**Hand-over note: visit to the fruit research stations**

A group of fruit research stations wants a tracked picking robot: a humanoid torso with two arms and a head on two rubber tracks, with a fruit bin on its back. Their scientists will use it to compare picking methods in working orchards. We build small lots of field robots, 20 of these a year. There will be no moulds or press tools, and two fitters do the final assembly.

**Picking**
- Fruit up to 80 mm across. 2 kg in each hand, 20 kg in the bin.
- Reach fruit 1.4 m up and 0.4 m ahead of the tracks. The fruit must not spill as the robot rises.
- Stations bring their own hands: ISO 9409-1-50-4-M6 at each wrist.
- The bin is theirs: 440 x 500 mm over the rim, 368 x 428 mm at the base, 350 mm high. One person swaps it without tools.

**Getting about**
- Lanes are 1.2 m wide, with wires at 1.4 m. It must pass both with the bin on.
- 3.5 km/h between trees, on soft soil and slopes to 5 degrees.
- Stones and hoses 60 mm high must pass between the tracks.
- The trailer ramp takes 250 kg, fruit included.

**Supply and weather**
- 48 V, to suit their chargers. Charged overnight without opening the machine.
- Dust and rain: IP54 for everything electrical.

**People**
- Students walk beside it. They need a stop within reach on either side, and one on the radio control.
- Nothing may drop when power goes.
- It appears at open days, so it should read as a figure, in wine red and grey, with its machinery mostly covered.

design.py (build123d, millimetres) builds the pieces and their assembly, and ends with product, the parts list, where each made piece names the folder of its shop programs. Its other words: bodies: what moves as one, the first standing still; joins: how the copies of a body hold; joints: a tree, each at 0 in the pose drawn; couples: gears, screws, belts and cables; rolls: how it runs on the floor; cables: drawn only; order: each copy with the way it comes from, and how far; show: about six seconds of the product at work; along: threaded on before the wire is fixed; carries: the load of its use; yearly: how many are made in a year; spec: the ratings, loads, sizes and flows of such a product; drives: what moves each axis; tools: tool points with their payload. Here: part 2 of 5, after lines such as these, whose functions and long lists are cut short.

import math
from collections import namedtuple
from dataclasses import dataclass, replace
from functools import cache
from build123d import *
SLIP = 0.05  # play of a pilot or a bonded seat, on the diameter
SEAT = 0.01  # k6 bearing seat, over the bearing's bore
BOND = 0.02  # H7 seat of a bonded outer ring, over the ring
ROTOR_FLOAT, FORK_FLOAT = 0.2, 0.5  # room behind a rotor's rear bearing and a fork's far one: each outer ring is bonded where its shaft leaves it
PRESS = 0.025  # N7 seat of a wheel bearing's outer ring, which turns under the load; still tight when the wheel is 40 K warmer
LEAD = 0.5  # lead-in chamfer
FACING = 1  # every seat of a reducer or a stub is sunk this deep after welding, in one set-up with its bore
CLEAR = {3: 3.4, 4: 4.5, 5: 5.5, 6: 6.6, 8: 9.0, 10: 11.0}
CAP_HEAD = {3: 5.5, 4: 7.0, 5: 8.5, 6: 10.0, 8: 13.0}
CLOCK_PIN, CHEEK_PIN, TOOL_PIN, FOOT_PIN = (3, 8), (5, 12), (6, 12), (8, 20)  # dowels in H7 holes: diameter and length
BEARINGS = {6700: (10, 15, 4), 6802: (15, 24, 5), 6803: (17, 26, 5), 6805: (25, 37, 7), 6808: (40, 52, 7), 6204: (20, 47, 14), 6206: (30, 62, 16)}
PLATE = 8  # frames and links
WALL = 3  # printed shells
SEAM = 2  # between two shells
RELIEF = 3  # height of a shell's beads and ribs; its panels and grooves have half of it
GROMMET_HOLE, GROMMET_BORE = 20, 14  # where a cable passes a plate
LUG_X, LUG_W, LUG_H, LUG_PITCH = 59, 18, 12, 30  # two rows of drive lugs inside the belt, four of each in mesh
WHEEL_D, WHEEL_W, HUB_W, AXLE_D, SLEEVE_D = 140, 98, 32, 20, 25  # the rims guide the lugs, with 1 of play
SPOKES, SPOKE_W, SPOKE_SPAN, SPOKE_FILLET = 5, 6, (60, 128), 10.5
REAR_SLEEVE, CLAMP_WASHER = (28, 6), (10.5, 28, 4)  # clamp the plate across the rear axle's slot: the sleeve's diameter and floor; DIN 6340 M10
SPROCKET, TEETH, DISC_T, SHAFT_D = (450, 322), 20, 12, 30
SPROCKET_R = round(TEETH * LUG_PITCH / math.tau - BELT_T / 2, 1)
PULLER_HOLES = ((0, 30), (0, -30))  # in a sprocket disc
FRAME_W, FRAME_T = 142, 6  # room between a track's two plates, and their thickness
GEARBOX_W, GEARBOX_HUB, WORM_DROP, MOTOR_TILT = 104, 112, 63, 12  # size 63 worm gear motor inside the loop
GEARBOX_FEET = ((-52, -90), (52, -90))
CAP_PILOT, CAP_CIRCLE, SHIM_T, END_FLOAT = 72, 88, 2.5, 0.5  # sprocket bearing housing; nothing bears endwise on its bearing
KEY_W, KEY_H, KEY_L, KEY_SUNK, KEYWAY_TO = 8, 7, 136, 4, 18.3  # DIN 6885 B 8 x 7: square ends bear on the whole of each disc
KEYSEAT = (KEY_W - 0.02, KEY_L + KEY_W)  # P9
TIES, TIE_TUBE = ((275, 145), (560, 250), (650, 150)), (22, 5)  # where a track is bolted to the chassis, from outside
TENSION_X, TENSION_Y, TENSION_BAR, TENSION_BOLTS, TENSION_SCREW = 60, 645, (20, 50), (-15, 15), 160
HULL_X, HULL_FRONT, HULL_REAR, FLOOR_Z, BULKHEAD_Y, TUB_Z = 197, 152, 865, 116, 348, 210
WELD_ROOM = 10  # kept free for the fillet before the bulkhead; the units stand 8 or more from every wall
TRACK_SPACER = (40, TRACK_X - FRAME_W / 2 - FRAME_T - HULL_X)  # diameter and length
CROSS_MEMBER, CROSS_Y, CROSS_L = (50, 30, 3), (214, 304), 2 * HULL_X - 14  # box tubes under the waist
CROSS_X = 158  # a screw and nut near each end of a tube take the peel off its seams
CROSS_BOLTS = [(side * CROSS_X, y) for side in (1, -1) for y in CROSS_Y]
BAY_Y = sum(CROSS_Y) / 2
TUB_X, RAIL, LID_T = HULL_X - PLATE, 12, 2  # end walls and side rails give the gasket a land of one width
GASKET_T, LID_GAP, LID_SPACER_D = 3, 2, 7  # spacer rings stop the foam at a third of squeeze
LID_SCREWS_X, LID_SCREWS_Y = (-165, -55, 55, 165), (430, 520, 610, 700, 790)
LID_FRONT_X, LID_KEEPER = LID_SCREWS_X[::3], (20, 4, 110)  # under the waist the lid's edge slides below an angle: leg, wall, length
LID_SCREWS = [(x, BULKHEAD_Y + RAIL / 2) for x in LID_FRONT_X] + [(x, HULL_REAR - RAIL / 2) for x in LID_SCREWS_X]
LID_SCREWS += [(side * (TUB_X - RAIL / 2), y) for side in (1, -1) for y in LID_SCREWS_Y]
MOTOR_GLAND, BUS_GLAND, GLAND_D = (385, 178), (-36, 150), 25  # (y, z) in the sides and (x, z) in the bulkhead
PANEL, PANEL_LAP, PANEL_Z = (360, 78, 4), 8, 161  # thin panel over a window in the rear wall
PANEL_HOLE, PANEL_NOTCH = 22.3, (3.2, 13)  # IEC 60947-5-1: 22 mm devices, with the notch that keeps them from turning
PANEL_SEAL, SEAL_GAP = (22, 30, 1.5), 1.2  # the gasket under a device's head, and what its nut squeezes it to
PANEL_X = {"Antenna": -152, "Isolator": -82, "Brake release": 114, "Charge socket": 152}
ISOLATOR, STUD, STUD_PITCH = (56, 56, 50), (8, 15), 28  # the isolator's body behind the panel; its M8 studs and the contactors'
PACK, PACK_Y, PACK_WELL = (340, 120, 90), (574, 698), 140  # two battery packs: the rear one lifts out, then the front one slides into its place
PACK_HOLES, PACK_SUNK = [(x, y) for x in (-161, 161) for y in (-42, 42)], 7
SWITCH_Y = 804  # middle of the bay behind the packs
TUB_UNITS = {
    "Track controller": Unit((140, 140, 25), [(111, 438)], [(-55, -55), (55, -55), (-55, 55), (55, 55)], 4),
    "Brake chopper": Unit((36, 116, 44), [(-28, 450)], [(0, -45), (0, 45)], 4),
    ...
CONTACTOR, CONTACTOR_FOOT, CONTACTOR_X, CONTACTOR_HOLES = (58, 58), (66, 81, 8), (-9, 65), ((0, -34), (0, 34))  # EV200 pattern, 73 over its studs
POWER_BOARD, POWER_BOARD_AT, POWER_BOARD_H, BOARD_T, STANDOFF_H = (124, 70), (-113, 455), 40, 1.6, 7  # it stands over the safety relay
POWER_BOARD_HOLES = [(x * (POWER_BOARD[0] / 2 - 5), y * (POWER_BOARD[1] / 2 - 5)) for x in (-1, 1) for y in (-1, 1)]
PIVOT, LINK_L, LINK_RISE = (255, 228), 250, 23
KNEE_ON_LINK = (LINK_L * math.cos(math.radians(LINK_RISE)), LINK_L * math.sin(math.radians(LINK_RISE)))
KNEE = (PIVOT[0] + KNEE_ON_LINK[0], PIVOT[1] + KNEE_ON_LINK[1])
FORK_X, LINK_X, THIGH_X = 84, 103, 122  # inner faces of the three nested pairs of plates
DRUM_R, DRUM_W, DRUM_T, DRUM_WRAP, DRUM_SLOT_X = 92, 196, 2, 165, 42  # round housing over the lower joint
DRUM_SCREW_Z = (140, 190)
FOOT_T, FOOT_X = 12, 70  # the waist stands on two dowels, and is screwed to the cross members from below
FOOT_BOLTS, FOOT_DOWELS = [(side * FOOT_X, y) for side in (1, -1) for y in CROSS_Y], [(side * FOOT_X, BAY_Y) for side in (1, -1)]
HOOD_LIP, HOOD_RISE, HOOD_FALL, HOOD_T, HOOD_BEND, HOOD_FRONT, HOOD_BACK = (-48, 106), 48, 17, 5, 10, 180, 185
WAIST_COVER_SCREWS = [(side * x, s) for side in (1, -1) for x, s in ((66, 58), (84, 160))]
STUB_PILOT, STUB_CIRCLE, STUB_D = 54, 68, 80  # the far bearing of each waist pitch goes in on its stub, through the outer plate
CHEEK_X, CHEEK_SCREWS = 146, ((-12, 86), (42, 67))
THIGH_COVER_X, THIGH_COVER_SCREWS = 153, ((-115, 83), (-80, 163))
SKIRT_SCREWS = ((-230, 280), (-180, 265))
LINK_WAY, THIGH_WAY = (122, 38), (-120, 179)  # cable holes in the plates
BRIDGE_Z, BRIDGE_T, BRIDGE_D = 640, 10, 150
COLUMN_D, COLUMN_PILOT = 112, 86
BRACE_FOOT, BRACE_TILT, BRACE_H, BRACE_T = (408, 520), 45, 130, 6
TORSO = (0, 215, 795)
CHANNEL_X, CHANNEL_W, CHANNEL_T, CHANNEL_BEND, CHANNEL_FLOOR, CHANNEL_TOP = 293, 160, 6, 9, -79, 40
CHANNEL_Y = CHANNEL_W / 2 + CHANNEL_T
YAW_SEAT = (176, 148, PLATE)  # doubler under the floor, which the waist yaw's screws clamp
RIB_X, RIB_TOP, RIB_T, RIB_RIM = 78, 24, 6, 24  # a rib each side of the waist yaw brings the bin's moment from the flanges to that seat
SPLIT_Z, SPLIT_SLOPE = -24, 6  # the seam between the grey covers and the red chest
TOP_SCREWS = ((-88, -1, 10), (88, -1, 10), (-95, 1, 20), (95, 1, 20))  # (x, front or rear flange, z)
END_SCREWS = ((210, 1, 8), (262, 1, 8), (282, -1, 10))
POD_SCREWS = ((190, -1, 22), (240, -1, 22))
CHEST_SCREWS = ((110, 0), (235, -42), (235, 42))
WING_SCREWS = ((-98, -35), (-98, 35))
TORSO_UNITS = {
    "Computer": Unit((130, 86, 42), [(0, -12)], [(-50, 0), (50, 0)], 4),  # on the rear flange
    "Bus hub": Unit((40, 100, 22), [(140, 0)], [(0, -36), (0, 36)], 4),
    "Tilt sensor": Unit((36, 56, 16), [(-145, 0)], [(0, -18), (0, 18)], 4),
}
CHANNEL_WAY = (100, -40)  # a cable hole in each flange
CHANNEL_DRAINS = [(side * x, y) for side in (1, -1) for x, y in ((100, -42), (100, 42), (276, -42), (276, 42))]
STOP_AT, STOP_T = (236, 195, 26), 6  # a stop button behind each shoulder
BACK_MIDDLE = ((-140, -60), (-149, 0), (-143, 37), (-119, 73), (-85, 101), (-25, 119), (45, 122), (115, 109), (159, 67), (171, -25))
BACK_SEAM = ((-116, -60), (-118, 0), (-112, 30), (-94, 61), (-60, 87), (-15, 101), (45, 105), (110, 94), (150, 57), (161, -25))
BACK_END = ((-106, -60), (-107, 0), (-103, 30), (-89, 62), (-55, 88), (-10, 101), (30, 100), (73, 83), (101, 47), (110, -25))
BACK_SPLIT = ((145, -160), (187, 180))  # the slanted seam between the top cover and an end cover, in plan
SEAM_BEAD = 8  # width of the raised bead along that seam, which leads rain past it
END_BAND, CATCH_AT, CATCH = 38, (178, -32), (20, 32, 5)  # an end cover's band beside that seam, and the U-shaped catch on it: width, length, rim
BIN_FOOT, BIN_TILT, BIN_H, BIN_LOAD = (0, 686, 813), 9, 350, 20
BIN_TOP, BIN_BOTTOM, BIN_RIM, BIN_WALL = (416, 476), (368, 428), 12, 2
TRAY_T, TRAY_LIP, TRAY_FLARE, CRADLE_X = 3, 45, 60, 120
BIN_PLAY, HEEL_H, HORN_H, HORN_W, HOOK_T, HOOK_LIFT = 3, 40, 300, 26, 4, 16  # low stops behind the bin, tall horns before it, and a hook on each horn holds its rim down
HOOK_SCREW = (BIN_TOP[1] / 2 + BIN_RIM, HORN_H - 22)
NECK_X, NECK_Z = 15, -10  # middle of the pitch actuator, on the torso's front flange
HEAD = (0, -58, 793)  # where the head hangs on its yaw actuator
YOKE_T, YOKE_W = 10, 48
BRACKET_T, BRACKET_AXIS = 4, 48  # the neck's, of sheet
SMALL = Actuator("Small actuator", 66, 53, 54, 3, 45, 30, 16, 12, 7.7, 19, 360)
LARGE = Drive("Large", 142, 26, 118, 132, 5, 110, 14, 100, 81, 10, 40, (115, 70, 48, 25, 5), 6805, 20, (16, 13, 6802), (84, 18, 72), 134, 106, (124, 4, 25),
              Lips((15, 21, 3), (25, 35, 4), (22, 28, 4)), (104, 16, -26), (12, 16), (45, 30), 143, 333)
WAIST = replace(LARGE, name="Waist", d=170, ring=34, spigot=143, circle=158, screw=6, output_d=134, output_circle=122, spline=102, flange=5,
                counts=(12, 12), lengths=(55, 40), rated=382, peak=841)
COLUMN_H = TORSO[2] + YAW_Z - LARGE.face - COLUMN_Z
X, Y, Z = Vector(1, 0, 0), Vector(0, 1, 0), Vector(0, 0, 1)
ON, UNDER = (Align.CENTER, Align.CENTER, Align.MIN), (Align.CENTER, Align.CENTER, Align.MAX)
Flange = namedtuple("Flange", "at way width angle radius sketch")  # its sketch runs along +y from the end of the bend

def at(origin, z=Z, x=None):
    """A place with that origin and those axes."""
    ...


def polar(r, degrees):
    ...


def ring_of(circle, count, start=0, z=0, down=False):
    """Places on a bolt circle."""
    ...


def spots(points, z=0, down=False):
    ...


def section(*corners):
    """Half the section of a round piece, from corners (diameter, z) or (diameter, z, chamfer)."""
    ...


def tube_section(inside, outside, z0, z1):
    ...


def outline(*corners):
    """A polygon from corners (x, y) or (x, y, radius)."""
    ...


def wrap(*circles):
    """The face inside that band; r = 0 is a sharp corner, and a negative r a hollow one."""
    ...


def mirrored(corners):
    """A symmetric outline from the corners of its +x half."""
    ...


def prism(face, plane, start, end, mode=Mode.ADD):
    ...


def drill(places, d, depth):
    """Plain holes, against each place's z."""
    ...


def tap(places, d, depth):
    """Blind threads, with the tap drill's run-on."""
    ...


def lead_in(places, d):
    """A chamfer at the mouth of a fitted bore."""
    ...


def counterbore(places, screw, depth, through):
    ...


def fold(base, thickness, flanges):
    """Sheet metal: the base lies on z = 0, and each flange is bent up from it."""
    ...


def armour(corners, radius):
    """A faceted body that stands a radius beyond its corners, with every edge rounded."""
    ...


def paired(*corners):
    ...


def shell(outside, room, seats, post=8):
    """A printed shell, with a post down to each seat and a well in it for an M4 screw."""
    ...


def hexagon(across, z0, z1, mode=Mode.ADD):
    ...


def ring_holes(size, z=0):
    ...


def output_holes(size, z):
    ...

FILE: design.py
def wheel_window():
    """Between two spokes, about +x."""
    inside, outside = SPOKE_SPAN
    with BuildSketch() as window:
        Circle(outside / 2)
        Circle(inside / 2, mode=Mode.SUBTRACT)
        add(Pos(SPOKE_W / 2 / math.sin(math.pi / SPOKES)) * outline((0, 0), polar(outside, -180 / SPOKES), polar(outside, 180 / SPOKES)), mode=Mode.INTERSECT)
        fillet(window.vertices(), SPOKE_FILLET)
    return window.face()


def make_wheel(spoked=True):
    """Idler and road wheel: it runs between the belt's rows of lugs."""
    seat, inner = BEARINGS[6204][1] - PRESS, HUB_W / 2 - BEARINGS[6204][2]
    half = ((seat - 6, inner), (seat, inner), (seat, HUB_W / 2, LEAD), (WHEEL_D - 11, HUB_W / 2), (WHEEL_D - 8, WHEEL_W / 2), (WHEEL_D, WHEEL_W / 2, 1))
    with BuildPart() as wheel:
        revolve(section(*half, *((c[0], -c[1], *c[2:]) for c in reversed(half))), Axis.Z)
        for k in range(SPOKES) if spoked else ():
            prism(Rot(Z=k * 360 / SPOKES) * wheel_window(), Plane.XY, -HUB_W / 2, HUB_W / 2, Mode.SUBTRACT)
    return wheel.part


def make_axle(length):
    inner, end = HUB_W / 2 - BEARINGS[6204][2], length / 2
    half = ((AXLE_D + 5, inner), (AXLE_D + SEAT, inner), (AXLE_D + SEAT, HUB_W / 2 - 1), (AXLE_D - 0.4, HUB_W / 2), (AXLE_D - 0.4, end, LEAD), (0, end))
    with BuildPart() as axle:
        revolve(section(*half, *((c[0], -c[1], *c[2:]) for c in reversed(half))), Axis.Z)
        tap([at((0, 0, end)), at((0, 0, -end), -Z)], 10, 22)
    return axle.part


def make_axle_sleeve():
    """Between a wheel bearing and the track plate: it takes the belt's side thrust in a turn."""
    with BuildPart() as sleeve:
        revolve(tube_section(AXLE_D, SLEEVE_D, 0, (FRAME_W - HUB_W) / 2 - 0.2), Axis.Z)
    return sleeve.part


def make_rear_sleeve():
    """Its floor lies between the rear axle and the slotted plate, and spreads the bolt's pull."""
    (outside, floor), length = REAR_SLEEVE, (FRAME_W - HUB_W) / 2
    with BuildPart() as sleeve:
        revolve(section(
            (AXLE_D, 0.2, LEAD), (outside, 0.2, LEAD), (outside, length, LEAD), (CLEAR[10], length), (CLEAR[10], length - floor), (AXLE_D, length - floor)), Axis.Z)
    return sleeve.part


def make_tie_bar():
    """Keeps a track's plates apart under a mounting bolt."""
    with BuildPart() as bar:
        revolve(tube_section(TIE_TUBE[0] - 2 * TIE_TUBE[1], TIE_TUBE[0], -FRAME_W / 2, FRAME_W / 2), Axis.Z)
    return bar.part


def make_track_spacer():
    """A tapped boss on the chassis, so that no bolt passes the tub's wall."""
    with BuildPart() as boss:
        Cylinder(TRACK_SPACER[0] / 2, TRACK_SPACER[1], align=ON)
        drill(spots([(0, 0)], TRACK_SPACER[1]), 10, TRACK_SPACER[1])
    return boss.part


def make_tension_bar():
    with BuildPart() as bar:
        Box(*TENSION_BAR, FRAME_W)
        tap([at((0, y, side * FRAME_W / 2), Z * side) for y in TENSION_BOLTS for side in (1, -1)], 8, 16)
        drill([at((-TENSION_BAR[0] / 2, 0, side * TENSION_X), -X) for side in (1, -1)], 8, TENSION_BAR[0])
    return bar.part


def make_spacer(outside, screw, length):
    with BuildPart() as spacer:
        revolve(section((CLEAR[screw], 0), (outside, 0, LEAD), (outside, length, LEAD), (CLEAR[screw], length)), Axis.Z)
    return spacer.part


def keyway(z0, z1):
    prism(outline((0, -KEY_W / 2), (KEYWAY_TO, -KEY_W / 2), (KEYWAY_TO, KEY_W / 2), (0, KEY_W / 2)), Plane.XY, z0, z1, Mode.SUBTRACT)


def make_sprocket(keyed=True):
    """One of the two discs that carry the belt and take its lugs in their notches."""
    root = SPROCKET_R - LUG_H - 1.5
    with BuildPart() as disc:
        with BuildSketch():
            Circle(SPROCKET_R)
            with PolarLocations(0, TEETH, 90):
                add(outline((root, -6, 4), (SPROCKET_R + 2, -10.5), (SPROCKET_R + 2, 10.5), (root, 6, 4)), mode=Mode.SUBTRACT)
        extrude(amount=DISC_T)
        drill(ring_of(100, 6, 0, DISC_T), 40, DISC_T)
        drill(spots(PULLER_HOLES, DISC_T), CLEAR[6], DISC_T)
        drill(spots([(0, 0)], DISC_T), SHAFT_D + SLIP, DISC_T)
        if keyed:
            keyway(0, DISC_T)
    return disc.part


def make_sprocket_shaft():
    end = FRAME_W / 2 + BEARINGS[6206][2]
    with BuildPart() as shaft:
        revolve(section((0, -end), (SHAFT_D + SEAT, -end, 1), (SHAFT_D + SEAT, end, 1), (0, end)), Axis.Z)
        with BuildSketch(Plane.YZ.offset(SHAFT_D / 2 - KEY_SUNK)):
            SlotOverall(KEYSEAT[1], KEYSEAT[0], rotation=90)
        extrude(amount=KEY_H, mode=Mode.SUBTRACT)
    return shaft.part


def make_key():
    with BuildPart() as key:
        with BuildSketch(Plane.YZ.offset(SHAFT_D / 2 - KEY_SUNK)):
            Rectangle(KEY_W, KEY_L)
        extrude(amount=KEY_H)
    return key.part


def make_bearing_housing():
    """Closed housing of a sprocket bearing; z = 0 is the track plate's inner face."""
    seat, width = BEARINGS[6206][1] + BOND, BEARINGS[6206][2] + END_FLOAT
    with BuildPart() as housing:
        revolve(section(
            (seat, 0, LEAD), (CAP_PILOT - 0.3, 0, LEAD), (CAP_PILOT - 0.3, FRAME_T), (102, FRAME_T), (102, FRAME_T + 6, 1), (72, FRAME_T + 6), (72, width + 5, 2),
            (0, width + 5), (0, width + 1.5), (seat - 8, width + 1.5), (seat - 8, width), (seat, width)), Axis.Z)
        drill(ring_of(CAP_CIRCLE, 4, 45, FRAME_T + 6), CLEAR[6], 6)
    return housing.part


def make_gear_motor():
    """Worm gearbox with its 110 mm motor and brake toward -x."""
    worm = Plane.YZ.shift_origin((0, -WORM_DROP, 0))
    with BuildPart() as case:
        extrude(wrap((-62, -92, 10), (62, -92, 10), (62, -20, 10), (0, 0, 66), (-62, -20, 10)), GEARBOX_W / 2, both=True)
        with BuildSketch(worm.offset(-70)):
            Circle(42)
        extrude(amount=-15)
        with BuildSketch(worm.offset(-85)) as frame:
            Rectangle(110, 110)
            chamfer(frame.vertices(), 14)
        extrude(amount=-125)
        with BuildSketch(worm.offset(-210)):
            Circle(49)
        extrude(amount=-40)
        prism(outline((-112, -140, 3), (-78, -140, 3), (-78, -110), (-112, -110)), Plane.XY, -30, 30)  # terminal box
        lever = outline((-226, -53), (-268, -53, 6), (-268, 53, 6), (-226, 53), (-226, 48), (-260, 48, 3), (-260, -48, 3), (-226, -48))
        prism(lever, Plane.XZ, WORM_DROP - 5, WORM_DROP + 5)  # frees the brake, so that the robot can be pushed
        drill(spots([(0, 0)], GEARBOX_W / 2), 45.4, GEARBOX_W)
        drill(spots([(0, 0)], 12), 100.4, 24)
        drill(spots(GEARBOX_FEET, GEARBOX_W / 2) + spots(GEARBOX_FEET, -GEARBOX_W / 2, down=True), 8, 16)
    return case.part


def make_worm_wheel():
    with BuildPart() as hub:
        revolve(tube_section(SHAFT_D + SLIP, 45, -GEARBOX_HUB / 2, GEARBOX_HUB / 2), Axis.Z)
        revolve(tube_section(45, 100, -11.8, 11.8), Axis.Z)
        keyway(-GEARBOX_HUB / 2, GEARBOX_HUB / 2)
    return hub.part


# ================================================================ chassis
def unit_holes(unit):
    return [(u + x, v + y) for u, v in unit.at for x, y in unit.holes]


POWER_BOARD_POSTS = [(POWER_BOARD_AT[0] + x, POWER_BOARD_AT[1] + y) for x, y in POWER_BOARD_HOLES]
CONTACTOR_SCREWS = [(middle + x, SWITCH_Y + y) for middle in CONTACTOR_X for x, y in CONTACTOR_HOLES]
PACK_SCREWS = [(x, middle + y) for middle in PACK_Y for x, y in PACK_HOLES]


def make_floor():
    with BuildPart() as floor:
        extrude(outline(*mirrored([(HULL_X, HULL_FRONT, 3), (HULL_X, HULL_REAR, 3)])), PLATE)
        for unit in TUB_UNITS.values():
            drill(spots(unit_holes(unit), PLATE), CLEAR[unit.thread], PLATE)
        drill(spots(POWER_BOARD_POSTS, PLATE), 3, PLATE)
        drill(spots(FOOT_BOLTS + CROSS_BOLTS, PLATE), CLEAR[8], PLATE)
        drill(spots(FOOT_DOWELS, PLATE), FOOT_PIN[0], PLATE)
        drill(spots(PACK_SCREWS, PLATE), 6, PLATE)
        drill(spots(CONTACTOR_SCREWS, PLATE), 5, PLATE)
        drill(spots([(x, BAY_Y) for x in (-140, 0, 140)], PLATE), 12.5, PLATE)  # drains of the open bay
    return floor.part


def make_cross_member():
    """Carries the waist's moment to the sides; +y is up, and the screws go in through its lower wall."""
    width, height, wall = CROSS_MEMBER
    with BuildPart() as member:
        with BuildSketch():
            Rectangle(width, height)
            Rectangle(width - 2 * wall, height - 2 * wall, mode=Mode.SUBTRACT)
        extrude(amount=CROSS_L / 2, both=True)
        for sense, d in ((1, CLEAR[8]), (-1, CAP_HEAD[8] + 1)):
            drill([at((0, sense * height / 2, side * x), Y * sense) for x in (FOOT_X, CROSS_X) for side in (1, -1)], d, wall)
    return member.part


def make_chassis_side():
    front, rear = HULL_FRONT + 3, HULL_REAR - 3
    with BuildPart() as side:
        extrude(outline(
            (front, FLOOR_Z), (rear, FLOOR_Z), (rear, TUB_Z + 8, 4), (650, TUB_Z + 8, 20), (590, 282, 20), (470, 325, 20), (238, 325, 6), (228, 286, 10),
            (front, 260, 20)), PLATE)
        drill(spots([MOTOR_GLAND], PLATE), GLAND_D, PLATE)
    return side.part


def tub_wall(screws):
    extrude(outline(*mirrored([(TUB_X, FLOOR_Z), (TUB_X, TUB_Z)])), RAIL)
    tap([at((x, TUB_Z, RAIL / 2), Y) for x in screws], 4, 10)


def make_bulkhead():
    with BuildPart() as wall:
        tub_wall(LID_FRONT_X)
        drill(spots([BUS_GLAND], RAIL), GLAND_D, RAIL)
    return wall.part


def panel_outline(inset, radius):
    x, z = PANEL[0] / 2 - inset, PANEL[1] / 2 - inset
    return outline(*mirrored([(x, PANEL_Z - z, radius), (x, PANEL_Z + z, radius)]))


def panel_holes(points, thickness):
    """Holes for 22 mm devices, each with its notch toward +x."""
    width, reach = PANEL_NOTCH
    drill(spots(points, thickness), PANEL_HOLE, thickness)
    with Locations(*points):
        Box(reach, width, thickness, align=(Align.MIN, Align.CENTER, Align.MIN), mode=Mode.SUBTRACT)


def make_rear_wall():
    with BuildPart() as wall:
        tub_wall(LID_SCREWS_X)
        prism(panel_outline(PANEL_LAP, 8), Plane.XY, 0, RAIL, Mode.SUBTRACT)
    return wall.part


def make_panel():
    with BuildPart() as panel:
        extrude(panel_outline(0, 8), PANEL[2])
        panel_holes([(x, PANEL_Z) for x in PANEL_X.values()], PANEL[2])
    return panel.part


def make_lid_keeper():
    leg, wall, length = LID_KEEPER
    with BuildPart() as keeper:
        extrude(outline((0, 0), (leg, 0), (leg, wall), (wall, wall), (wall, leg), (0, leg)), length / 2, both=True)
    return keeper.part


def make_battery():
    """A pack with a sunk handle, and a well at each end for a plug."""
    top = PACK[2]
    with BuildPart() as pack:
        Box(*PACK, align=ON)
        fillet(pack.edges().filter_by(Axis.Z), 4)
        prism(outline(*mirrored([(55, -35, 10), (55, 35, 10)])), Plane.XY, top - 30, top, Mode.SUBTRACT)
        prism(outline(*mirrored([(10, top - 8, 3), (10, top, 3)])), Plane.YZ, -56, 56)
        for side in (1, -1):
            prism(outline(*((side * x, y) for x, y in ((PACK_WELL, -28), (PACK[0], -28), (PACK[0], 28), (PACK_WELL, 28)))), Plane.XY, top / 2, top, Mode.SUBTRACT)
        counterbore(spots(PACK_HOLES, top), 6, PACK_SUNK, top)
    return pack.part


def make_lid_rail():
    with BuildPart() as rail:
        Box(RAIL, RAIL, HULL_REAR - BULKHEAD_Y - 2 * RAIL, align=ON)
        tap([at((0, -RAIL / 2, y - BULKHEAD_Y - RAIL), -Y) for y in LID_SCREWS_Y], 4, 8.6)
    return rail.part


def lid_outline():
    return outline(*mirrored([(TUB_X - 0.5, BULKHEAD_Y, 3), (TUB_X - 0.5, HULL_REAR + 2, 3)]))


def make_lid():
    with BuildPart() as lid:
        extrude(lid_outline(), LID_T)
        drill(spots(LID_SCREWS, LID_T), CLEAR[4], LID_T)
    return lid.part


def make_lid_gasket():
    with BuildPart() as gasket:
        extrude(lid_outline(), GASKET_T)
        extrude(outline(*mirrored([(TUB_X - RAIL, BULKHEAD_Y + RAIL, 6), (TUB_X - RAIL, HULL_REAR - RAIL, 6)])), GASKET_T, mode=Mode.SUBTRACT)
        drill(spots(LID_SCREWS, GASKET_T), LID_SPACER_D, GASKET_T)
    return gasket.part


def make_power_board():
    with BuildPart() as board:
        Box(*POWER_BOARD, BOARD_T, align=ON)
        drill(spots(POWER_BOARD_HOLES, BOARD_T), 3.2, BOARD_T)
    return board.part


def make_panel_device(head):
    """A 22 mm panel device with that head, which stands on its seal; the panel's outer face is z = 0."""
    with BuildPart() as device:
        revolve(section((0, -40), (22, -40), *((d, z + SEAL_GAP) for d, z in ((22, 0), *head, (0, head[-1][1])))), Axis.Z)
        Box(PANEL_NOTCH[1] - 0.2, PANEL_NOTCH[0] - 0.2, 2, align=(Align.MIN, Align.CENTER, Align.MAX))  # the nose in the notch
    return device.part


def studs(z, turn=0):
    with Locations(*ring_of(STUD_PITCH, 2, turn, z)):
        Cylinder(STUD[0] / 2, STUD[1], align=ON)


def make_isolator():
    """Fitted from inside: the panel's inner face is z = 0, and the neck with its key points out."""
    with BuildPart() as isolator:
        with Locations((0, 0, SEAL_GAP)):
            Box(*ISOLATOR, align=ON)
        fillet(isolator.edges().filter_by(Axis.Z), 8)
        studs(SEAL_GAP + ISOLATOR[2], 90)
        revolve(section((0, SEAL_GAP), (22, SEAL_GAP), (22, -14), (14, -14), (14, -18), (0, -18)), Axis.Z)
        prism(outline(*mirrored([(10, -32, 3), (10, -17, 2)])), Plane.YZ, -2.5, 2.5)
        Box(PANEL_NOTCH[1] - 0.2, PANEL_NOTCH[0] - 0.2, 2, align=(Align.MIN, Align.CENTER, Align.MAX))  # the nose in the notch
    return isolator.part


def make_contactor():
    (d, height), (width, length, foot) = CONTACTOR, CONTACTOR_FOOT
    with BuildPart() as contactor:
        extrude(wrap((0, 6.5 - length / 2, 6.5), (0, 0, width / 2), (0, length / 2 - 6.5, 6.5), (0, 0, width / 2)), foot)
        revolve(section((0, 0), (d, 0), (d, height, 2), (0, height)), Axis.Z)
        studs(height)
        drill(spots(CONTACTOR_HOLES, foot), CLEAR[5], foot)
    return contactor.part


def make_panel_nut():
    with BuildPart() as nut:
        hexagon(28, 0, 6)
        drill(spots([(0, 0)], 6), 22, 6)
    return nut.part


# ================================================================ waist; each plate's origin is its lower pivot
def fitted_bore(centre, d, thickness, face=-1, seat=0):
    """Through a plate, with a lead-in on its lower (-1) or upper (1) face, where the mate comes from. In a weldment that face has a sunk seat."""
    mouth = at((*centre, max(face, 0) * thickness), Z * face)
    drill([mouth], d, thickness)
    if seat:
        drill([mouth * Pos(Z=FACING)], seat, 2 * FACING)
    lead_in([mouth * Pos(Z=-FACING if seat else 0)], d)


SEATS = {STUB_PILOT: STUB_D + 2, COLUMN_PILOT: COLUMN_D + 2, WAIST.pilot: WAIST.output_d + 2, WAIST.spigot: WAIST.d + 2, LARGE.spigot: LARGE.d + 2}  # round each pilot bore


def mount_face(size, centre, thickness, face=-1):
    """Pilot bore and bolt circle for a joint's outer ring. The face is left bare of paint."""
    fitted_bore(centre, size.spigot, thickness, face, SEATS.get(size.spigot))
    drill([Pos(*centre) * hole for hole in ring_holes(size, thickness)], CLEAR[size.screw], thickness)


def output_face(size, thickness):
    """Pilot bore and bolt circle for a joint's output flange. The face is left bare of paint."""
    fitted_bore((0, 0), size.pilot, thickness, seat=SEATS.get(size.pilot))
    drill(output_holes(size, thickness), CLEAR[size.screw], thickness)


def bearing_seat(number, centre, thickness):
    """A seat that opens toward -z, with a lip behind the outer ring."""
    (_, outside, width), mouth = BEARINGS[number], spots([centre], down=True)
    drill(mouth, outside + BOND, width + FORK_FLOAT)
    drill(mouth, outside - 4, thickness)
    lead_in(mouth, outside + BOND)


def floating_seat(centre):
    """A plain bore: the far bearing is bonded wherever its stub leaves it, so the weldment's width puts no load on it."""
    fitted_bore(centre, BEARINGS[6808][1] + BOND, PLATE)


def stub_face():
    fitted_bore((0, 0), STUB_PILOT, PLATE, seat=SEATS[STUB_PILOT])
    drill(ring_of(STUB_CIRCLE, 4, 45, PLATE), 5, PLATE)


def make_waist_foot():
    front, rear, edge = PIVOT[0] - DRUM_R, BULKHEAD_Y - WELD_ROOM, FORK_X + PLATE + 6
    with BuildPart() as foot:
        extrude(outline(*mirrored([(edge, front, 3), (edge, rear, 3), (70, rear, 3), (70, rear - 20, 10)])), FOOT_T)
        extrude(outline(*mirrored([(48, front + 30, 12), (48, rear - 50, 12)])), FOOT_T, mode=Mode.SUBTRACT)
        drill(spots(FOOT_BOLTS, FOOT_T), 8, FOOT_T)
        drill(spots(FOOT_DOWELS, FOOT_T), FOOT_PIN[0], FOOT_T)
    return foot.part


def make_waist_fork(driven):
    foot = FLOOR_Z + FOOT_T - PIVOT[1]
    with BuildPart() as fork:
        extrude(wrap((-DRUM_R, foot, 0), (BULKHEAD_Y - WELD_ROOM - PIVOT[0], foot, 0), (0, 0, DRUM_R)), PLATE)
        if driven:
            mount_face(WAIST, (0, 0), PLATE)
        else:
            floating_seat((0, 0))
        tap([at((-DRUM_R, z - PIVOT[1], PLATE / 2), -X) for z in DRUM_SCREW_Z], 4, 10)
    return fork.part


def drum_sheet():
    """The round housing's flat front, from its lower edge, and the wrap over the joint."""
    rise = PIVOT[1] - FLOOR_Z - 5
    return outline(*mirrored([(DRUM_W / 2, 0, 4), (DRUM_W / 2, rise)])), DRUM_T, [Flange((0, rise), (0, 1), DRUM_W, DRUM_WRAP, DRUM_R, None)]


DRUM_SLOT = (50, 44, 15)  # degrees round from the front, length, width


def make_drum():
    base, thickness, (wrapped,) = drum_sheet()
    axis = Pos(0, wrapped.at[1], DRUM_R + thickness)
    with BuildPart() as drum:
        fold(base, thickness, [wrapped])
        with BuildSketch(Plane(axis * Rot(X=DRUM_SLOT[0]) * Pos(Z=-DRUM_R - 4))):
            with Locations((DRUM_SLOT_X, 0), (-DRUM_SLOT_X, 0)):
                SlotOverall(*DRUM_SLOT[1:], rotation=90)
        extrude(amount=12, mode=Mode.SUBTRACT)
        drill(spots([(side * (FORK_X + PLATE / 2), z - FLOOR_Z - 5) for side in (1, -1) for z in DRUM_SCREW_Z], thickness), CLEAR[4], thickness)
    return drum.part


def on_hood(along, under):
    """A point of the link's side view, measured up the hood's slope from its lip."""
    return tuple(Vector(*HOOD_LIP) + Vector(*polar(along, HOOD_RISE)) + Vector(*polar(under, HOOD_RISE - 90)))[:2]


def make_link_plate(driven):
    crest = on_hood(HOOD_FRONT, HOOD_T + HOOD_BEND)
    tail = tuple(Vector(*crest) + Vector(*polar(HOOD_BACK, -HOOD_FALL)) + Vector(*polar(HOOD_BEND, 90 - HOOD_FALL)))[:2]
    with BuildPart() as plate:
        with BuildSketch():
            add(wrap((0, 0, 70), (100, -24, -28), (*KNEE_ON_LINK, WAIST.d / 2 + 3), (*tail, 0), (*crest, HOOD_BEND), (*on_hood(-14, HOOD_T), 0)))
            add(outline((82, 105, 12), (122, 105, 12), (148, 190, 12), (88, 212, 12), (45, 160, 12)), mode=Mode.SUBTRACT)
        extrude(amount=PLATE)
        drill(spots(CHEEK_SCREWS, PLATE), 4, PLATE)
        if driven:
            output_face(WAIST, PLATE)
            mount_face(WAIST, KNEE_ON_LINK, PLATE)
            drill(spots([LINK_WAY], PLATE), GROMMET_HOLE, PLATE)
        else:
            stub_face()
            floating_seat(KNEE_ON_LINK)
    return plate.part


def hood_sheet():
    """The grey frame over the link: y runs up the slope from the lip, and z into the link."""
    edge = LINK_X + PLATE
    base = outline(*mirrored([(LINK_X, 0, 6), (LINK_X, -16), (124, -16, 4), (124, 46, 6), (edge, 62, 6), (edge, HOOD_FRONT)]))
    back = outline(*mirrored([(edge, 0), (edge, HOOD_BACK, 6)]))
    return base, HOOD_T, [Flange((0, HOOD_FRONT), (0, 1), 2 * edge, HOOD_RISE + HOOD_FALL, HOOD_BEND, back)]


def make_link_hood():
    with BuildPart() as hood:
        fold(*hood_sheet())
        drill(spots(WAIST_COVER_SCREWS, HOOD_T), 4, HOOD_T)
    return hood.part


def make_waist_cover():
    """The red shield on the hood: a raised middle with an intake and a step."""
    corners = paired((54, 33, -4), (95, 52, -4), (96, 178, -4), (54, 33, 1), (95, 52, 1), (96, 178, 1), (50, 52, 12), (50, 176, 12))
    with BuildPart() as cover:
        shell(armour(corners, 5), armour(corners, 5 - WALL), spots(WAIST_COVER_SCREWS))
        split(bisect_by=Plane.XY)
        extrude(Pos(Z=16) * outline(*mirrored([(52, 52), (45, 92), (48, 178)])), 6, taper=30)
        prism(outline(*mirrored([(36, 50), (22, 88, 4)])), Plane.XY, 17, 22, Mode.SUBTRACT)
        prism(outline(*mirrored([(18, 136, 6), (34, 146, 4), (36, 172, 4)])), Plane.XY, 22, 22 + RELIEF)
        prism(outline(*mirrored([(22, 78, 2), (19, 86, 2)])), Plane.XY, 10, 17, Mode.SUBTRACT)
    return cover.part


STUB_REACH = THIGH_X - LINK_X - FACING + END_FLOAT  # to the shoulder behind its bearing


def make_pivot_stub():
    """Hollow journal of a waist pitch's far bearing; z = 0 is its seat on the outer plate."""
    journal, tip = BEARINGS[6808][0] + SEAT, -STUB_REACH - BEARINGS[6808][2] - LEAD
    with BuildPart() as stub:
        revolve(section(
            (32, 5, 1), (STUB_D, 5, LEAD), (STUB_D, 0), (STUB_PILOT - SLIP, 0), (STUB_PILOT - SLIP, FACING - PLATE, LEAD), (43, FACING - PLATE), (43, -STUB_REACH), (journal, -STUB_REACH),
            (journal, tip, LEAD), (32, tip, 1)), Axis.Z)
        drill(ring_of(STUB_CIRCLE, 4, 45, 5), CLEAR[5], 5)
    return stub.part


def make_cheek():
    """Red cover over the left end of the lower joint."""
    rim = [*(polar(DRUM_R - 8, a) for a in range(130, 290, 22)), (66, -25), (62, 62), (-6, 128), on_hood(-4, 16)]
    corners = tuple((x, y * k, z * k) for y, z in rim for x, k in ((90, 1), (CHEEK_X - 18, 1), (CHEEK_X - 8, 0.875)))
    with BuildPart() as cheek:
        shell(armour(corners, 8), armour(corners, 8 - WALL), [at((LINK_X + PLATE, *spot), X) for spot in CHEEK_SCREWS])
        split(bisect_by=Plane.YZ.offset(LINK_X + 1))
        prism(outline((-72, -5), (0, -73), (120, -73), (120, 220), (-68, 220), (-68, 100)), Plane.YZ, LINK_X, LINK_X + PLATE, Mode.SUBTRACT)
        prism(outline((LINK_X, 13), (CHEEK_X - 6, 13, 5), (CHEEK_X - 6, 31, 5), (LINK_X, 31)), Plane.XZ, -90, -50, Mode.SUBTRACT)  # cable notch
    return cheek.part

def thigh_outline():
    top, middle = BRIDGE_Z - KNEE[1], TORSO[1] - KNEE[0]
    return wrap((0, 0, 70), (-57, 196, 14), (middle + BRIDGE_D / 2 + 25, top - 10, 10), (middle - BRIDGE_D / 2 + 12, top - 8, 8), (-190, 163, -45), (-113, 80, 22))


def make_thigh_plate(driven):
    with BuildPart() as plate:
        extrude(thigh_outline(), PLATE)
        drill(spots(THIGH_COVER_SCREWS + SKIRT_SCREWS, PLATE), 4, PLATE)
        if driven:
            output_face(WAIST, PLATE)
            drill(spots([THIGH_WAY], PLATE), GROMMET_HOLE, PLATE)
        else:
            stub_face()
    return plate.part


def make_bridge():
    with BuildPart() as bridge:
        extrude(outline(*mirrored([(THIGH_X + PLATE + 6, -BRIDGE_D / 2, 10), (THIGH_X + PLATE + 6, BRIDGE_D / 2 + 25, 10)])), BRIDGE_T)
        fitted_bore((0, 0), COLUMN_PILOT, BRIDGE_T, 1, SEATS[COLUMN_PILOT])
        drill(output_holes(LARGE, BRIDGE_T), CLEAR[LARGE.screw], BRIDGE_T)
    return bridge.part


def make_brace():
    with BuildPart() as brace:
        extrude(outline(*mirrored([(THIGH_X, 0), (THIGH_X, BRACE_H)])), BRACE_T)
        drill(spots([(-55, BRACE_H / 2), (55, BRACE_H / 2)], BRACE_T), 64, BRACE_T)
    return brace.part


def make_column():
    """Carries the waist yaw's flange above the bridge, so that the chest turns clear of the thighs."""
    hollow, foot = COLUMN_PILOT - 6, COLUMN_PILOT - SLIP
    with BuildPart() as column:
        revolve(section(
            (hollow, -3), (foot, -3, LEAD), (foot, 0), (COLUMN_D, 0, 1), (COLUMN_D, COLUMN_H, 1), (LARGE.pilot, COLUMN_H, LEAD), (LARGE.pilot, COLUMN_H - 5),
            (hollow, COLUMN_H - 5)), Axis.Z)
        drill(output_holes(LARGE, COLUMN_H), CLEAR[5], COLUMN_H)
    return column.part


def make_thigh_cover():
    rim = [*(polar(76, a) for a in range(-140, 50, 30)), (-35, 203), (-145, 188), (-198, 86)]
    corners = tuple((x, (y + 45) * k - 45, (z - 48) * k + 48) for y, z in rim for x, k in ((100, 1), (THIGH_COVER_X - 12, 1), (THIGH_COVER_X - 5, 0.9)))
    with BuildPart() as cover:
        shell(armour(corners, 5), armour(corners, 5 - WALL), [at((THIGH_X + PLATE, *spot), X) for spot in THIGH_COVER_SCREWS])
        split(bisect_by=Plane.YZ.offset(LINK_X + PLATE + WAIST.screw + 1.5))
        prism(outline((-153, 178), (-37, 178), (-37, 228), (-165, 228), (-165, 200)), Plane.YZ, 100, THIGH_X + PLATE + 0.5, Mode.SUBTRACT)
        prism(wrap((-70, 28, 24), (-12, 8, 24), (-62, 50, 20), (-140, 72, 14)), Plane.YZ, THIGH_COVER_X - RELIEF / 2, THIGH_COVER_X, Mode.SUBTRACT)  # sunk panel
    return cover.part


def make_skirt():
    """Red hip plate outside the thigh."""
    corners = ((120, -285, 292), (165, -281, 288), (248, -241, 288), (256, -223, 234), (242, -223, 216), (178, -257, 206), (120, -257, 220),
               (120, -160, 292), (228, -160, 288), (234, -160, 238), (170, -173, 220), (120, -173, 224))
    with BuildPart() as skirt:
        shell(armour(corners, 6), armour(corners, 6 - WALL), [at((THIGH_X + PLATE, *spot), X) for spot in SKIRT_SCREWS])
        split(bisect_by=Plane.YZ.offset(THIGH_X + PLATE))
    return skirt.part


# ================================================================ torso; the shells' origin is the middle of the shoulder line
CHANNEL = at((0, 0, CHANNEL_FLOOR - CHANNEL_T))  # where the channel's own origin lies
NECK_MOUNT = at((NECK_X, -CHANNEL_Y, NECK_Z), -Y)
BIN = Pos(Vector(BIN_FOOT) - Vector(TORSO)) * Rot(X=-BIN_TILT)
COMPUTER = at((0, CHANNEL_Y, 0), Y)
SPLIT = Plane(Pos(Z=SPLIT_Z) * Rot(X=SPLIT_SLOPE))


def flange_seats(screws):
    """Places on the outer faces of the channel's flanges."""
    return [at((x, side * CHANNEL_Y, z), Y * side) for x, side, z in screws]


def both_sides(screws):
    return [(side * x, *rest) for x, *rest in screws for side in (1, -1)]


def chest_seats():
    return spots(CHEST_SCREWS, CHANNEL_FLOOR - CHANNEL_T, down=True)


def channel_ways():
    return flange_seats([(CHANNEL_WAY[0], side, CHANNEL_WAY[1]) for side in (1, -1)])


def channel_sheet():
    half, rise = CHANNEL_W / 2 - CHANNEL_BEND, CHANNEL_TOP - CHANNEL_FLOOR - CHANNEL_BEND
    base = outline(*mirrored([(CHANNEL_X, -half), (CHANNEL_X, half)]))
    wall = outline(*mirrored([(CHANNEL_X, 0), (CHANNEL_X, rise)]))
    return base, CHANNEL_T, [Flange((0, side * half), (0, side), 2 * CHANNEL_X, 90, CHANNEL_BEND, wall) for side in (1, -1)]


def make_channel():
    """The torso's beam: the waist yaw stands in it, and a shoulder joint lies in each end."""
    own = CHANNEL.inverse()
    computer = [(x, 1, -y) for x, y in unit_holes(TORSO_UNITS["Computer"])]
    with BuildPart() as channel:
        fold(*channel_sheet())
        mount_face(LARGE, (0, 0), CHANNEL_T, 1)
        drill(spots(both_sides(CHEST_SCREWS), CHANNEL_T), 4, CHANNEL_T)
        drill(spots(CHANNEL_DRAINS, CHANNEL_T), 12.5, CHANNEL_T)
        drill(spots(unit_holes(TORSO_UNITS["Bus hub"]) + unit_holes(TORSO_UNITS["Tilt sensor"]), CHANNEL_T), CLEAR[4], CHANNEL_T)
        drill([own * seat for seat in flange_seats([*TOP_SCREWS, *both_sides(END_SCREWS)])], 4, CHANNEL_T)
        drill([own * seat for seat in flange_seats(both_sides(POD_SCREWS) + computer)], CLEAR[4], CHANNEL_T)
        drill([own * seat for seat in flange_seats([(x, 1, z) for x, _, z in both_sides(POD_SCREWS)])], 14, CHANNEL_T)  # for the driver
        drill([own * seat for seat in channel_ways()], GROMMET_HOLE, CHANNEL_T)
        drill([own * NECK_MOUNT * hole for hole in case_holes(SMALL)], 3, CHANNEL_T)
    return channel.part


def make_yaw_seat():
    width, depth, thickness = YAW_SEAT
    with BuildPart() as seat:
        with BuildSketch():
            RectangleRounded(width, depth, 30)
        extrude(amount=thickness)
        drill(spots([(0, 0)], thickness), LARGE.spigot, thickness)
        drill(ring_holes(LARGE, thickness), CLEAR[LARGE.screw], thickness)
    return seat.part


def make_channel_rib():
    """Its clipped corners clear the channel's bends, and let water pass to the drains."""
    half, clip = CHANNEL_W / 2, CHANNEL_BEND + 5
    with BuildPart() as rib:
        with BuildSketch():
            add(outline(*mirrored([(half - clip, CHANNEL_FLOOR), (half, CHANNEL_FLOOR + clip), (half, RIB_TOP)])))
            add(outline(*mirrored([(half - RIB_RIM, CHANNEL_FLOOR + RIB_RIM, 14), (half - RIB_RIM, RIB_TOP - RIB_RIM, 14)])), mode=Mode.SUBTRACT)
        extrude(amount=RIB_T)
    return rib.part


def make_shoulder_plate(side):
    """One blank for both sides; the seat is on the face toward the torso."""
    with BuildPart() as plate:
        extrude(wrap((-92, -80, 14), (88, -80, 14), (86, 0, 20), (10, 8, 88), (-72, 42, 30), (-100, 10, 6)), PLATE)
        mount_face(LARGE, (0, 0), PLATE, -side)
        drill(spots(WING_SCREWS, PLATE), 4, PLATE)
    return plate.part


def on_bin(y, z, *radius):
    """A corner of the torso's side view, measured from the middle of the bin's floor."""
    return *tuple((BIN * Pos(0, y, z)).position)[1:], *radius


def bin_wall(z):
    """How far the cradle stands from the bin's middle at that height."""
    return (BIN_BOTTOM[1] + (BIN_TOP[1] - BIN_BOTTOM[1]) * z / BIN_H) / 2 + BIN_PLAY


def make_cradle_arm():
    """The bin is lifted in over a low stop behind it, against a tall horn before it."""
    foot, heel, top = bin_wall(-TRAY_T), bin_wall(HEEL_H), bin_wall(HORN_H)
    rear = [on_bin(foot + 36, -34, 30), on_bin(heel + 36, HEEL_H, 6), on_bin(heel, HEEL_H, 6), on_bin(foot, -TRAY_T, 2)]
    front = [on_bin(-foot, -TRAY_T, 2), on_bin(-top, HORN_H, 6), on_bin(-top - HORN_W, HORN_H, 6)]
    with BuildPart() as arm:
        with BuildSketch():
            add(outline((CHANNEL_Y, CHANNEL_FLOOR + 14), *rear, *front, (228, CHANNEL_TOP - 8, 20), (CHANNEL_Y, CHANNEL_TOP - 8)))
            add(outline((190, -38, 12), (480, -32, 6), (480, -16, 6), (285, 17, 12), (190, 4, 12)), mode=Mode.SUBTRACT)
        extrude(amount=PLATE)
        drill(spots([on_bin(-HOOK_SCREW[0], HOOK_SCREW[1])], PLATE), 6, PLATE)
    return arm.part


def make_rim_hook():
    """In the bin's side view. With its knob slack it lifts off the rim and swings back."""
    (rim, screw), inside = HOOK_SCREW, BIN_TOP[1] / 2 - BIN_WALL - 2
    with BuildPart() as hook:
        with BuildSketch():
            add(outline((rim - 10, screw - HOOK_LIFT - 10, 6), (rim + 18, screw - HOOK_LIFT - 10, 6), (rim + 18, BIN_H + 14, 8), (inside - 10, BIN_H + 14, 6), (inside - 10, BIN_H - 10, 3),
                        (inside, BIN_H - 10, 3), (inside, BIN_H), (rim + 2, BIN_H), (rim + 2, screw + 12, 3), (rim - 10, screw + 12, 3)))
            with Locations((rim, screw - HOOK_LIFT / 2)):
                SlotCenterToCenter(HOOK_LIFT, CLEAR[6], rotation=90, mode=Mode.SUBTRACT)
        extrude(amount=HOOK_T)
    return hook.part


def make_stop_bracket():
    """Reaches out from a cradle arm; its origin is the button's axis."""
    root = CRADLE_X + PLATE - STOP_AT[0]
    with BuildPart() as bracket:
        extrude(wrap((root, 25, 0), (root, -25, 0), (0, 0, 21)), STOP_T)
        panel_holes([(0, 0)], STOP_T)
    return bracket.part


def tray_sheet():
    """Its two lips slope outward, and lead the bin in from the sides."""
    x, y = BIN_BOTTOM[0] / 2 - 4, BIN_BOTTOM[1] / 2 - 12
    lip = outline(*mirrored([(70, 0), (60, TRAY_LIP, 6)]))
    base = outline(*mirrored([(CRADLE_X + 24, -y, 12), (x - 12, -110, 12), (x - 12, -70, 6), (x, -70), (x, 70), (x - 12, 70, 6), (x - 12, 110, 12), (CRADLE_X + 24, y, 12)]))
    base -= outline(*mirrored([(CRADLE_X - 25, 38 - y, 25), (CRADLE_X - 25, y - 38, 25)]))
    return base, TRAY_T, [Flange((side * x, 0), (side, 0), 140, TRAY_FLARE, TRAY_T, lip) for side in (1, -1)]


def make_tray():
    with BuildPart() as tray:
        fold(*tray_sheet())
    return tray.part


def make_bin():
    def level(size, z, grow):
        with BuildSketch(Plane.XY.offset(z)) as sketch:
            RectangleRounded(size[0] + 2 * grow, size[1] + 2 * grow, 36 + grow)
        return sketch.sketch

    with BuildPart() as tub:
        loft([level(BIN_BOTTOM, 0, 0), level(BIN_TOP, BIN_H, 0)])
        fillet(tub.edges().group_by(Axis.Z)[0], 12)
        extrude(level(BIN_TOP, BIN_H, BIN_RIM), -BIN_WALL)
        extrude(level(BIN_TOP, BIN_H, BIN_RIM) - level(BIN_TOP, BIN_H, BIN_RIM - BIN_WALL), -38)
        with BuildPart(mode=Mode.SUBTRACT) as room:
            loft([level(BIN_BOTTOM, BIN_WALL, -BIN_WALL), level(BIN_TOP, BIN_H, -BIN_WALL)])
            fillet(room.edges().group_by(Axis.Z)[0], 12 - BIN_WALL)
    return tub.part


def make_bin_handle():
    """Folded down on the rim; z = 0 is the rim's outer face."""
    with BuildPart() as handle:
        extrude(outline(*mirrored([(96, -74, 7), (96, -22, 5), (82, -22, 5), (82, -52, 4)])), 10)
        fillet(handle.edges().group_by(Axis.Z)[-1], 2.5)
    return handle.part


def back_section(x, points, sunk):
    """A section of the back at x, sunk below its outside."""
    curve = Edge.make_spline([Vector(x, y, z) for y, z in points])
    ways = [curve.tangent_at(Vector(x, y, z)) for y, z in points]
    moved = [Vector(x, y, z) + way.cross(X) * sunk for (y, z), way in zip(points, ways)]
    foot = [Vector(x, p.Y, -80 - sunk) for p in (moved[-1], moved[0])]
    return Wire([Edge.make_spline(moved, parameters=list(range(len(moved)))), *Wire.make_polygon([moved[-1], *foot, moved[0]], close=False).edges()])


@cache
def back_middle(sunk):
    return Solid.make_loft([back_section(x, points, sunk) for x, points in ((-200, BACK_SEAM), (-65, BACK_MIDDLE), (65, BACK_MIDDLE), (200, BACK_SEAM))])


@cache
def back_end(sunk):
    return Solid.make_loft([back_section(140, BACK_SEAM, sunk - RELIEF), back_section(CHANNEL_X + 10, BACK_END, sunk)])


def make_top_cover():
    (near, front), (far, rear) = BACK_SPLIT
    seats = flange_seats(TOP_SCREWS)
    ribs = [Solid.make_box(14, 22, 90, Plane((x - 7, -CHANNEL_Y - 22, z))) for x, side, z in TOP_SCREWS if side < 0]
    relief = [Solid.extrude(Plane.XZ.offset(60) * outline(*mirrored([(52, 56, 2), (58, 76, 2)])), Y * -100),
              Solid.extrude(Plane.XZ.offset(60) * outline(*mirrored([(128, -4), (136, -4), (136, 8), (58, 47)])), Y * -100),
              Solid.extrude(Pos(Z=60) * outline(*mirrored([(48, 84), (104, 62), (132, 36), (136, 8), (144, 8), (141, 42), (108, 73), (50, 98)])), Z * 80)]
    crown = Solid.extrude(Pos(Z=60) * outline(*mirrored([(78, -98), (128, -90, 6), (138, 40), (106, 68), (49, 90)])), Z * 80)
    bead = ((near - SEAM_BEAD, front), (near + SEAM, front), (far + SEAM, rear), (far - SEAM_BEAD, rear))
    relief += [Solid.extrude(Pos(Z=-50) * outline(*((side * x, y) for x, y in bead)), Z * 200) for side in (1, -1)]
    with BuildPart() as cover:
        shell(back_middle(0).fuse(back_middle(-RELIEF / 2) & crown, *(back_middle(-RELIEF) & part for part in relief)), back_middle(WALL).cut(*ribs), seats)
        prism(outline(*mirrored([(near, front), (far, rear)])), Plane.XY, -100, 200, Mode.INTERSECT)
        split(bisect_by=SPLIT.offset(SEAM / 2))
        prism(outline(*mirrored([(126, -60), (126, 0, 6), (54, 37, 6)])), Plane.XZ, CHANNEL_Y + 22, 200, Mode.SUBTRACT)  # for the neck
        prism(outline(*mirrored([(49, 64, 1.5), (50, 68, 1.5)])), Plane.XZ, 100, 200, Mode.SUBTRACT)  # vent
        for side in (1, -1):  # for the cradle's arms
            prism(outline(*((side * (CRADLE_X + x), z) for x, z in ((-2, -60), (PLATE + 2, -60), (PLATE + 2, CHANNEL_TOP - 6), (-2, CHANNEL_TOP - 6)))), Plane.XZ, -200, -CHANNEL_Y - 10, Mode.SUBTRACT)
    return cover.part


POD_PLAN = ((178, -200), (264, -158), (268, -118), (262, -CHANNEL_Y + 12), (166, -CHANNEL_Y + 12), (160, -142))


def make_end_cover():
    """A groove sets off the band that carries its catch."""
    (near, front), (far, rear) = BACK_SPLIT
    x, y, rim = CATCH[0] / 2, CATCH[1] / 2, CATCH[2]
    catch = Pos(*CATCH_AT, 60) * outline(*mirrored([(x, -y, 3), (x, y), (x - rim, y), (x - rim, rim - y)]))
    groove = Pos(END_BAND, 0, -50) * outline((near, front), (near + SEAM, front), (far + SEAM, rear), (far, rear))
    with BuildPart() as cover:
        shell(back_end(0) + (back_end(-RELIEF) & Solid.extrude(catch, Z * 80)), back_end(WALL), flange_seats(END_SCREWS))
        add(Solid.extrude(groove, Z * 200) - back_end(RELIEF / 2), mode=Mode.SUBTRACT)
        prism(outline((near + SEAM, front), (CHANNEL_X - 1, front), (CHANNEL_X - 1, rear), (far + SEAM, rear)), Plane.XY, -100, 200, Mode.INTERSECT)
        split(bisect_by=SPLIT.offset(SEAM / 2))
        prism(outline((130, -60), (275, -60), (275, 66, 6), (130, 66)), Plane.XZ, CHANNEL_Y - 2, 200, Mode.SUBTRACT)  # for the pod
    return cover.part


def make_pod():
    """Angular grey pod beside the neck, with a low step along its brow."""
    corners = tuple((x - (6 if z < 0 and x > 200 else 0), y + (4 if z < 0 else 0), z) for x, y in POD_PLAN for z in (-3, 55))
    seats = [at((x, -CHANNEL_Y, z), Y) for x, _, z in POD_SCREWS]
    with BuildPart() as pod:
        add(armour(corners, 5))
        prism(outline((166, -140, 8), (205, -122, 30), (266, -114, 6), (266, -CHANNEL_Y), (166, -CHANNEL_Y)), Plane.XY, 50, 64)
        add(armour(corners, 5 - WALL), mode=Mode.SUBTRACT)
        split(bisect_by=Plane.XZ.offset(CHANNEL_Y))
        prism(outline((178, -6), (252, -6), (252, 58), (178, 58)), Plane.XZ, CHANNEL_Y, CHANNEL_Y + 10)
        drill(seats, 5, 10)
    return pod.part


def make_chest():
    """Left half of the red chest, open at the top and round the waist column."""
    corners = ((-10, -112, -20), (-10, -108, -92), (-10, -82, -125), (140, -150, -20), (140, -150, -46), (150, -108, -125), (262, -136, -20), (262, -136, -46),
               (268, -104, -102), (302, -102, -20), (302, -100, -88), (302, 100, -88), (302, 104, 0), (268, 100, -102), (180, 155, 0), (150, 95, -125),
               (-10, 165, 0), (-10, 100, -125), (-10, 162, -50), (175, 152, -50))
    with BuildPart() as chest:
        shell(armour(corners, 6), armour(corners, 6 - WALL), chest_seats())
        prism(outline((SEAM / 2, -200), (CHANNEL_X - 1, -200), (CHANNEL_X - 1, 200), (SEAM / 2, 200)), Plane.XY, -200, 50, Mode.INTERSECT)
        split(bisect_by=SPLIT.offset(-SEAM / 2), keep=Keep.BOTTOM)
        drill(spots([(0, 0)], -100), LARGE.output_d + 10, 50)
        prism(outline((-5, -72), (105, -72, 8), (132, -48, 8), (132, 0), (-5, 0)), Plane.XZ, CHANNEL_Y, 200, Mode.SUBTRACT)  # for the neck
        prism(outline((CRADLE_X - 2, -80), (CRADLE_X + PLATE + 2, -80), (CRADLE_X + PLATE + 2, 10), (CRADLE_X - 2, 10)), Plane.XZ, -200, -CHANNEL_Y, Mode.SUBTRACT)
    return chest.part


def make_wing():
    """Red blade between pod and shoulder: it leans inward toward its tip."""
    root = CHANNEL_X + PLATE
    with BuildPart() as wing:
        prism(outline((-268, 28, 6), (-266, 62, 10), (-190, 86, 12), (-72, 78, 6), (-86, 10, 60), (-62, -92, 6), (-108, -90, 10), (-150, -32, 20), (-245, -24, 10)), Plane.YZ, 260, 320)
        prism(outline((root, -40), (root, -112), (root - 24, -280), (root - 17, -280), (root + 8, -150, 40), (root + 8, -40)), Plane.XY, -100, 100, Mode.INTERSECT)
        seats = [at((root + 8, *spot), X) for spot in WING_SCREWS]
        drill(seats, CLEAR[4], 8)
        drill(seats, 10, 8 - WALL)
    return wing.part


# ================================================================ neck and head
def case_holes(kind, z=0):
    return ring_of(kind.case_circle, 4, kind.case_turn, z)


def actuator_face(kind, place, thickness):
    """Pilot and holes for either end of an actuator; place lies on the face that the drill enters."""
    drill([place], kind.pilot, thickness)
    drill([place * hole for hole in case_holes(kind)], CLEAR[kind.case_screw], thickness)
    drill([place * hole for hole in ring_of(kind.output_circle, 4, 45)], CLEAR[4], thickness)


def bracket_sheet():
    root, half = SMALL.length / 2 - BRACKET_T, SMALL.d / 2
    reach = BRACKET_AXIS - 2 * BRACKET_T
    base = wrap((-root, half, 0), (-root, -half, 0), (0, 0, half))
    leg = wrap((-half, 0, 0), (half, 0, 0), (0, reach, half))
    return base, BRACKET_T, [Flange((-root, 0), (-1, 0), 2 * half, 90, BRACKET_T, leg)]


BRACKET_LEG = at((-SMALL.length / 2, 0, BRACKET_AXIS), X, Z)  # the leg's inner face


def make_bracket():
    """Holds the neck's pitch actuator before the torso."""
    with BuildPart() as bracket:
        fold(*bracket_sheet())
        actuator_face(SMALL, at((0, 0, BRACKET_T)), BRACKET_T)
        actuator_face(SMALL, BRACKET_LEG, BRACKET_T)
    return bracket.part


NECK = Vector(TORSO) + Vector(NECK_X + SMALL.length / 2, -CHANNEL_Y - BRACKET_AXIS, NECK_Z)  # the pitch actuator's output face


def make_neck_yoke():
    """From the pitch actuator's output up and forward over the yaw actuator; its origin is the head's."""
    hub, top = NECK - Vector(HEAD), SMALL.length
    face, crown = at(hub + X * YOKE_T, X), top + YOKE_T
    with BuildPart() as yoke:
        revolve(section((0, top), (SMALL.d + 6, top), (SMALL.d + 6, crown, 2), (0, crown)), Axis.Z)
        prism(outline((24, crown), (24, top), (36, top), (36, 10), (98, 10), (98, 22, 4), (46, crown, 8)), Plane.YZ, -YOKE_W / 2, YOKE_W / 2)
        prism(outline((84, 10), (98, 10), (98, 22), (84, 30)), Plane.YZ, YOKE_W / 2, hub.X + YOKE_T)
        prism(wrap((hub.Y, hub.Z, 24), (86, 21.5, 2), (88, -12, 4)), Plane.YZ, hub.X, hub.X + YOKE_T)
        drill([at((0, 0, crown)), face], SMALL.pilot + 0.2, YOKE_T)
        counterbore(case_holes(SMALL, crown), 3, YOKE_T / 2, YOKE_T)
        drill([face * hole for hole in ring_of(SMALL.output_circle, 4, 45)], CLEAR[4], YOKE_T)
    return yoke.part
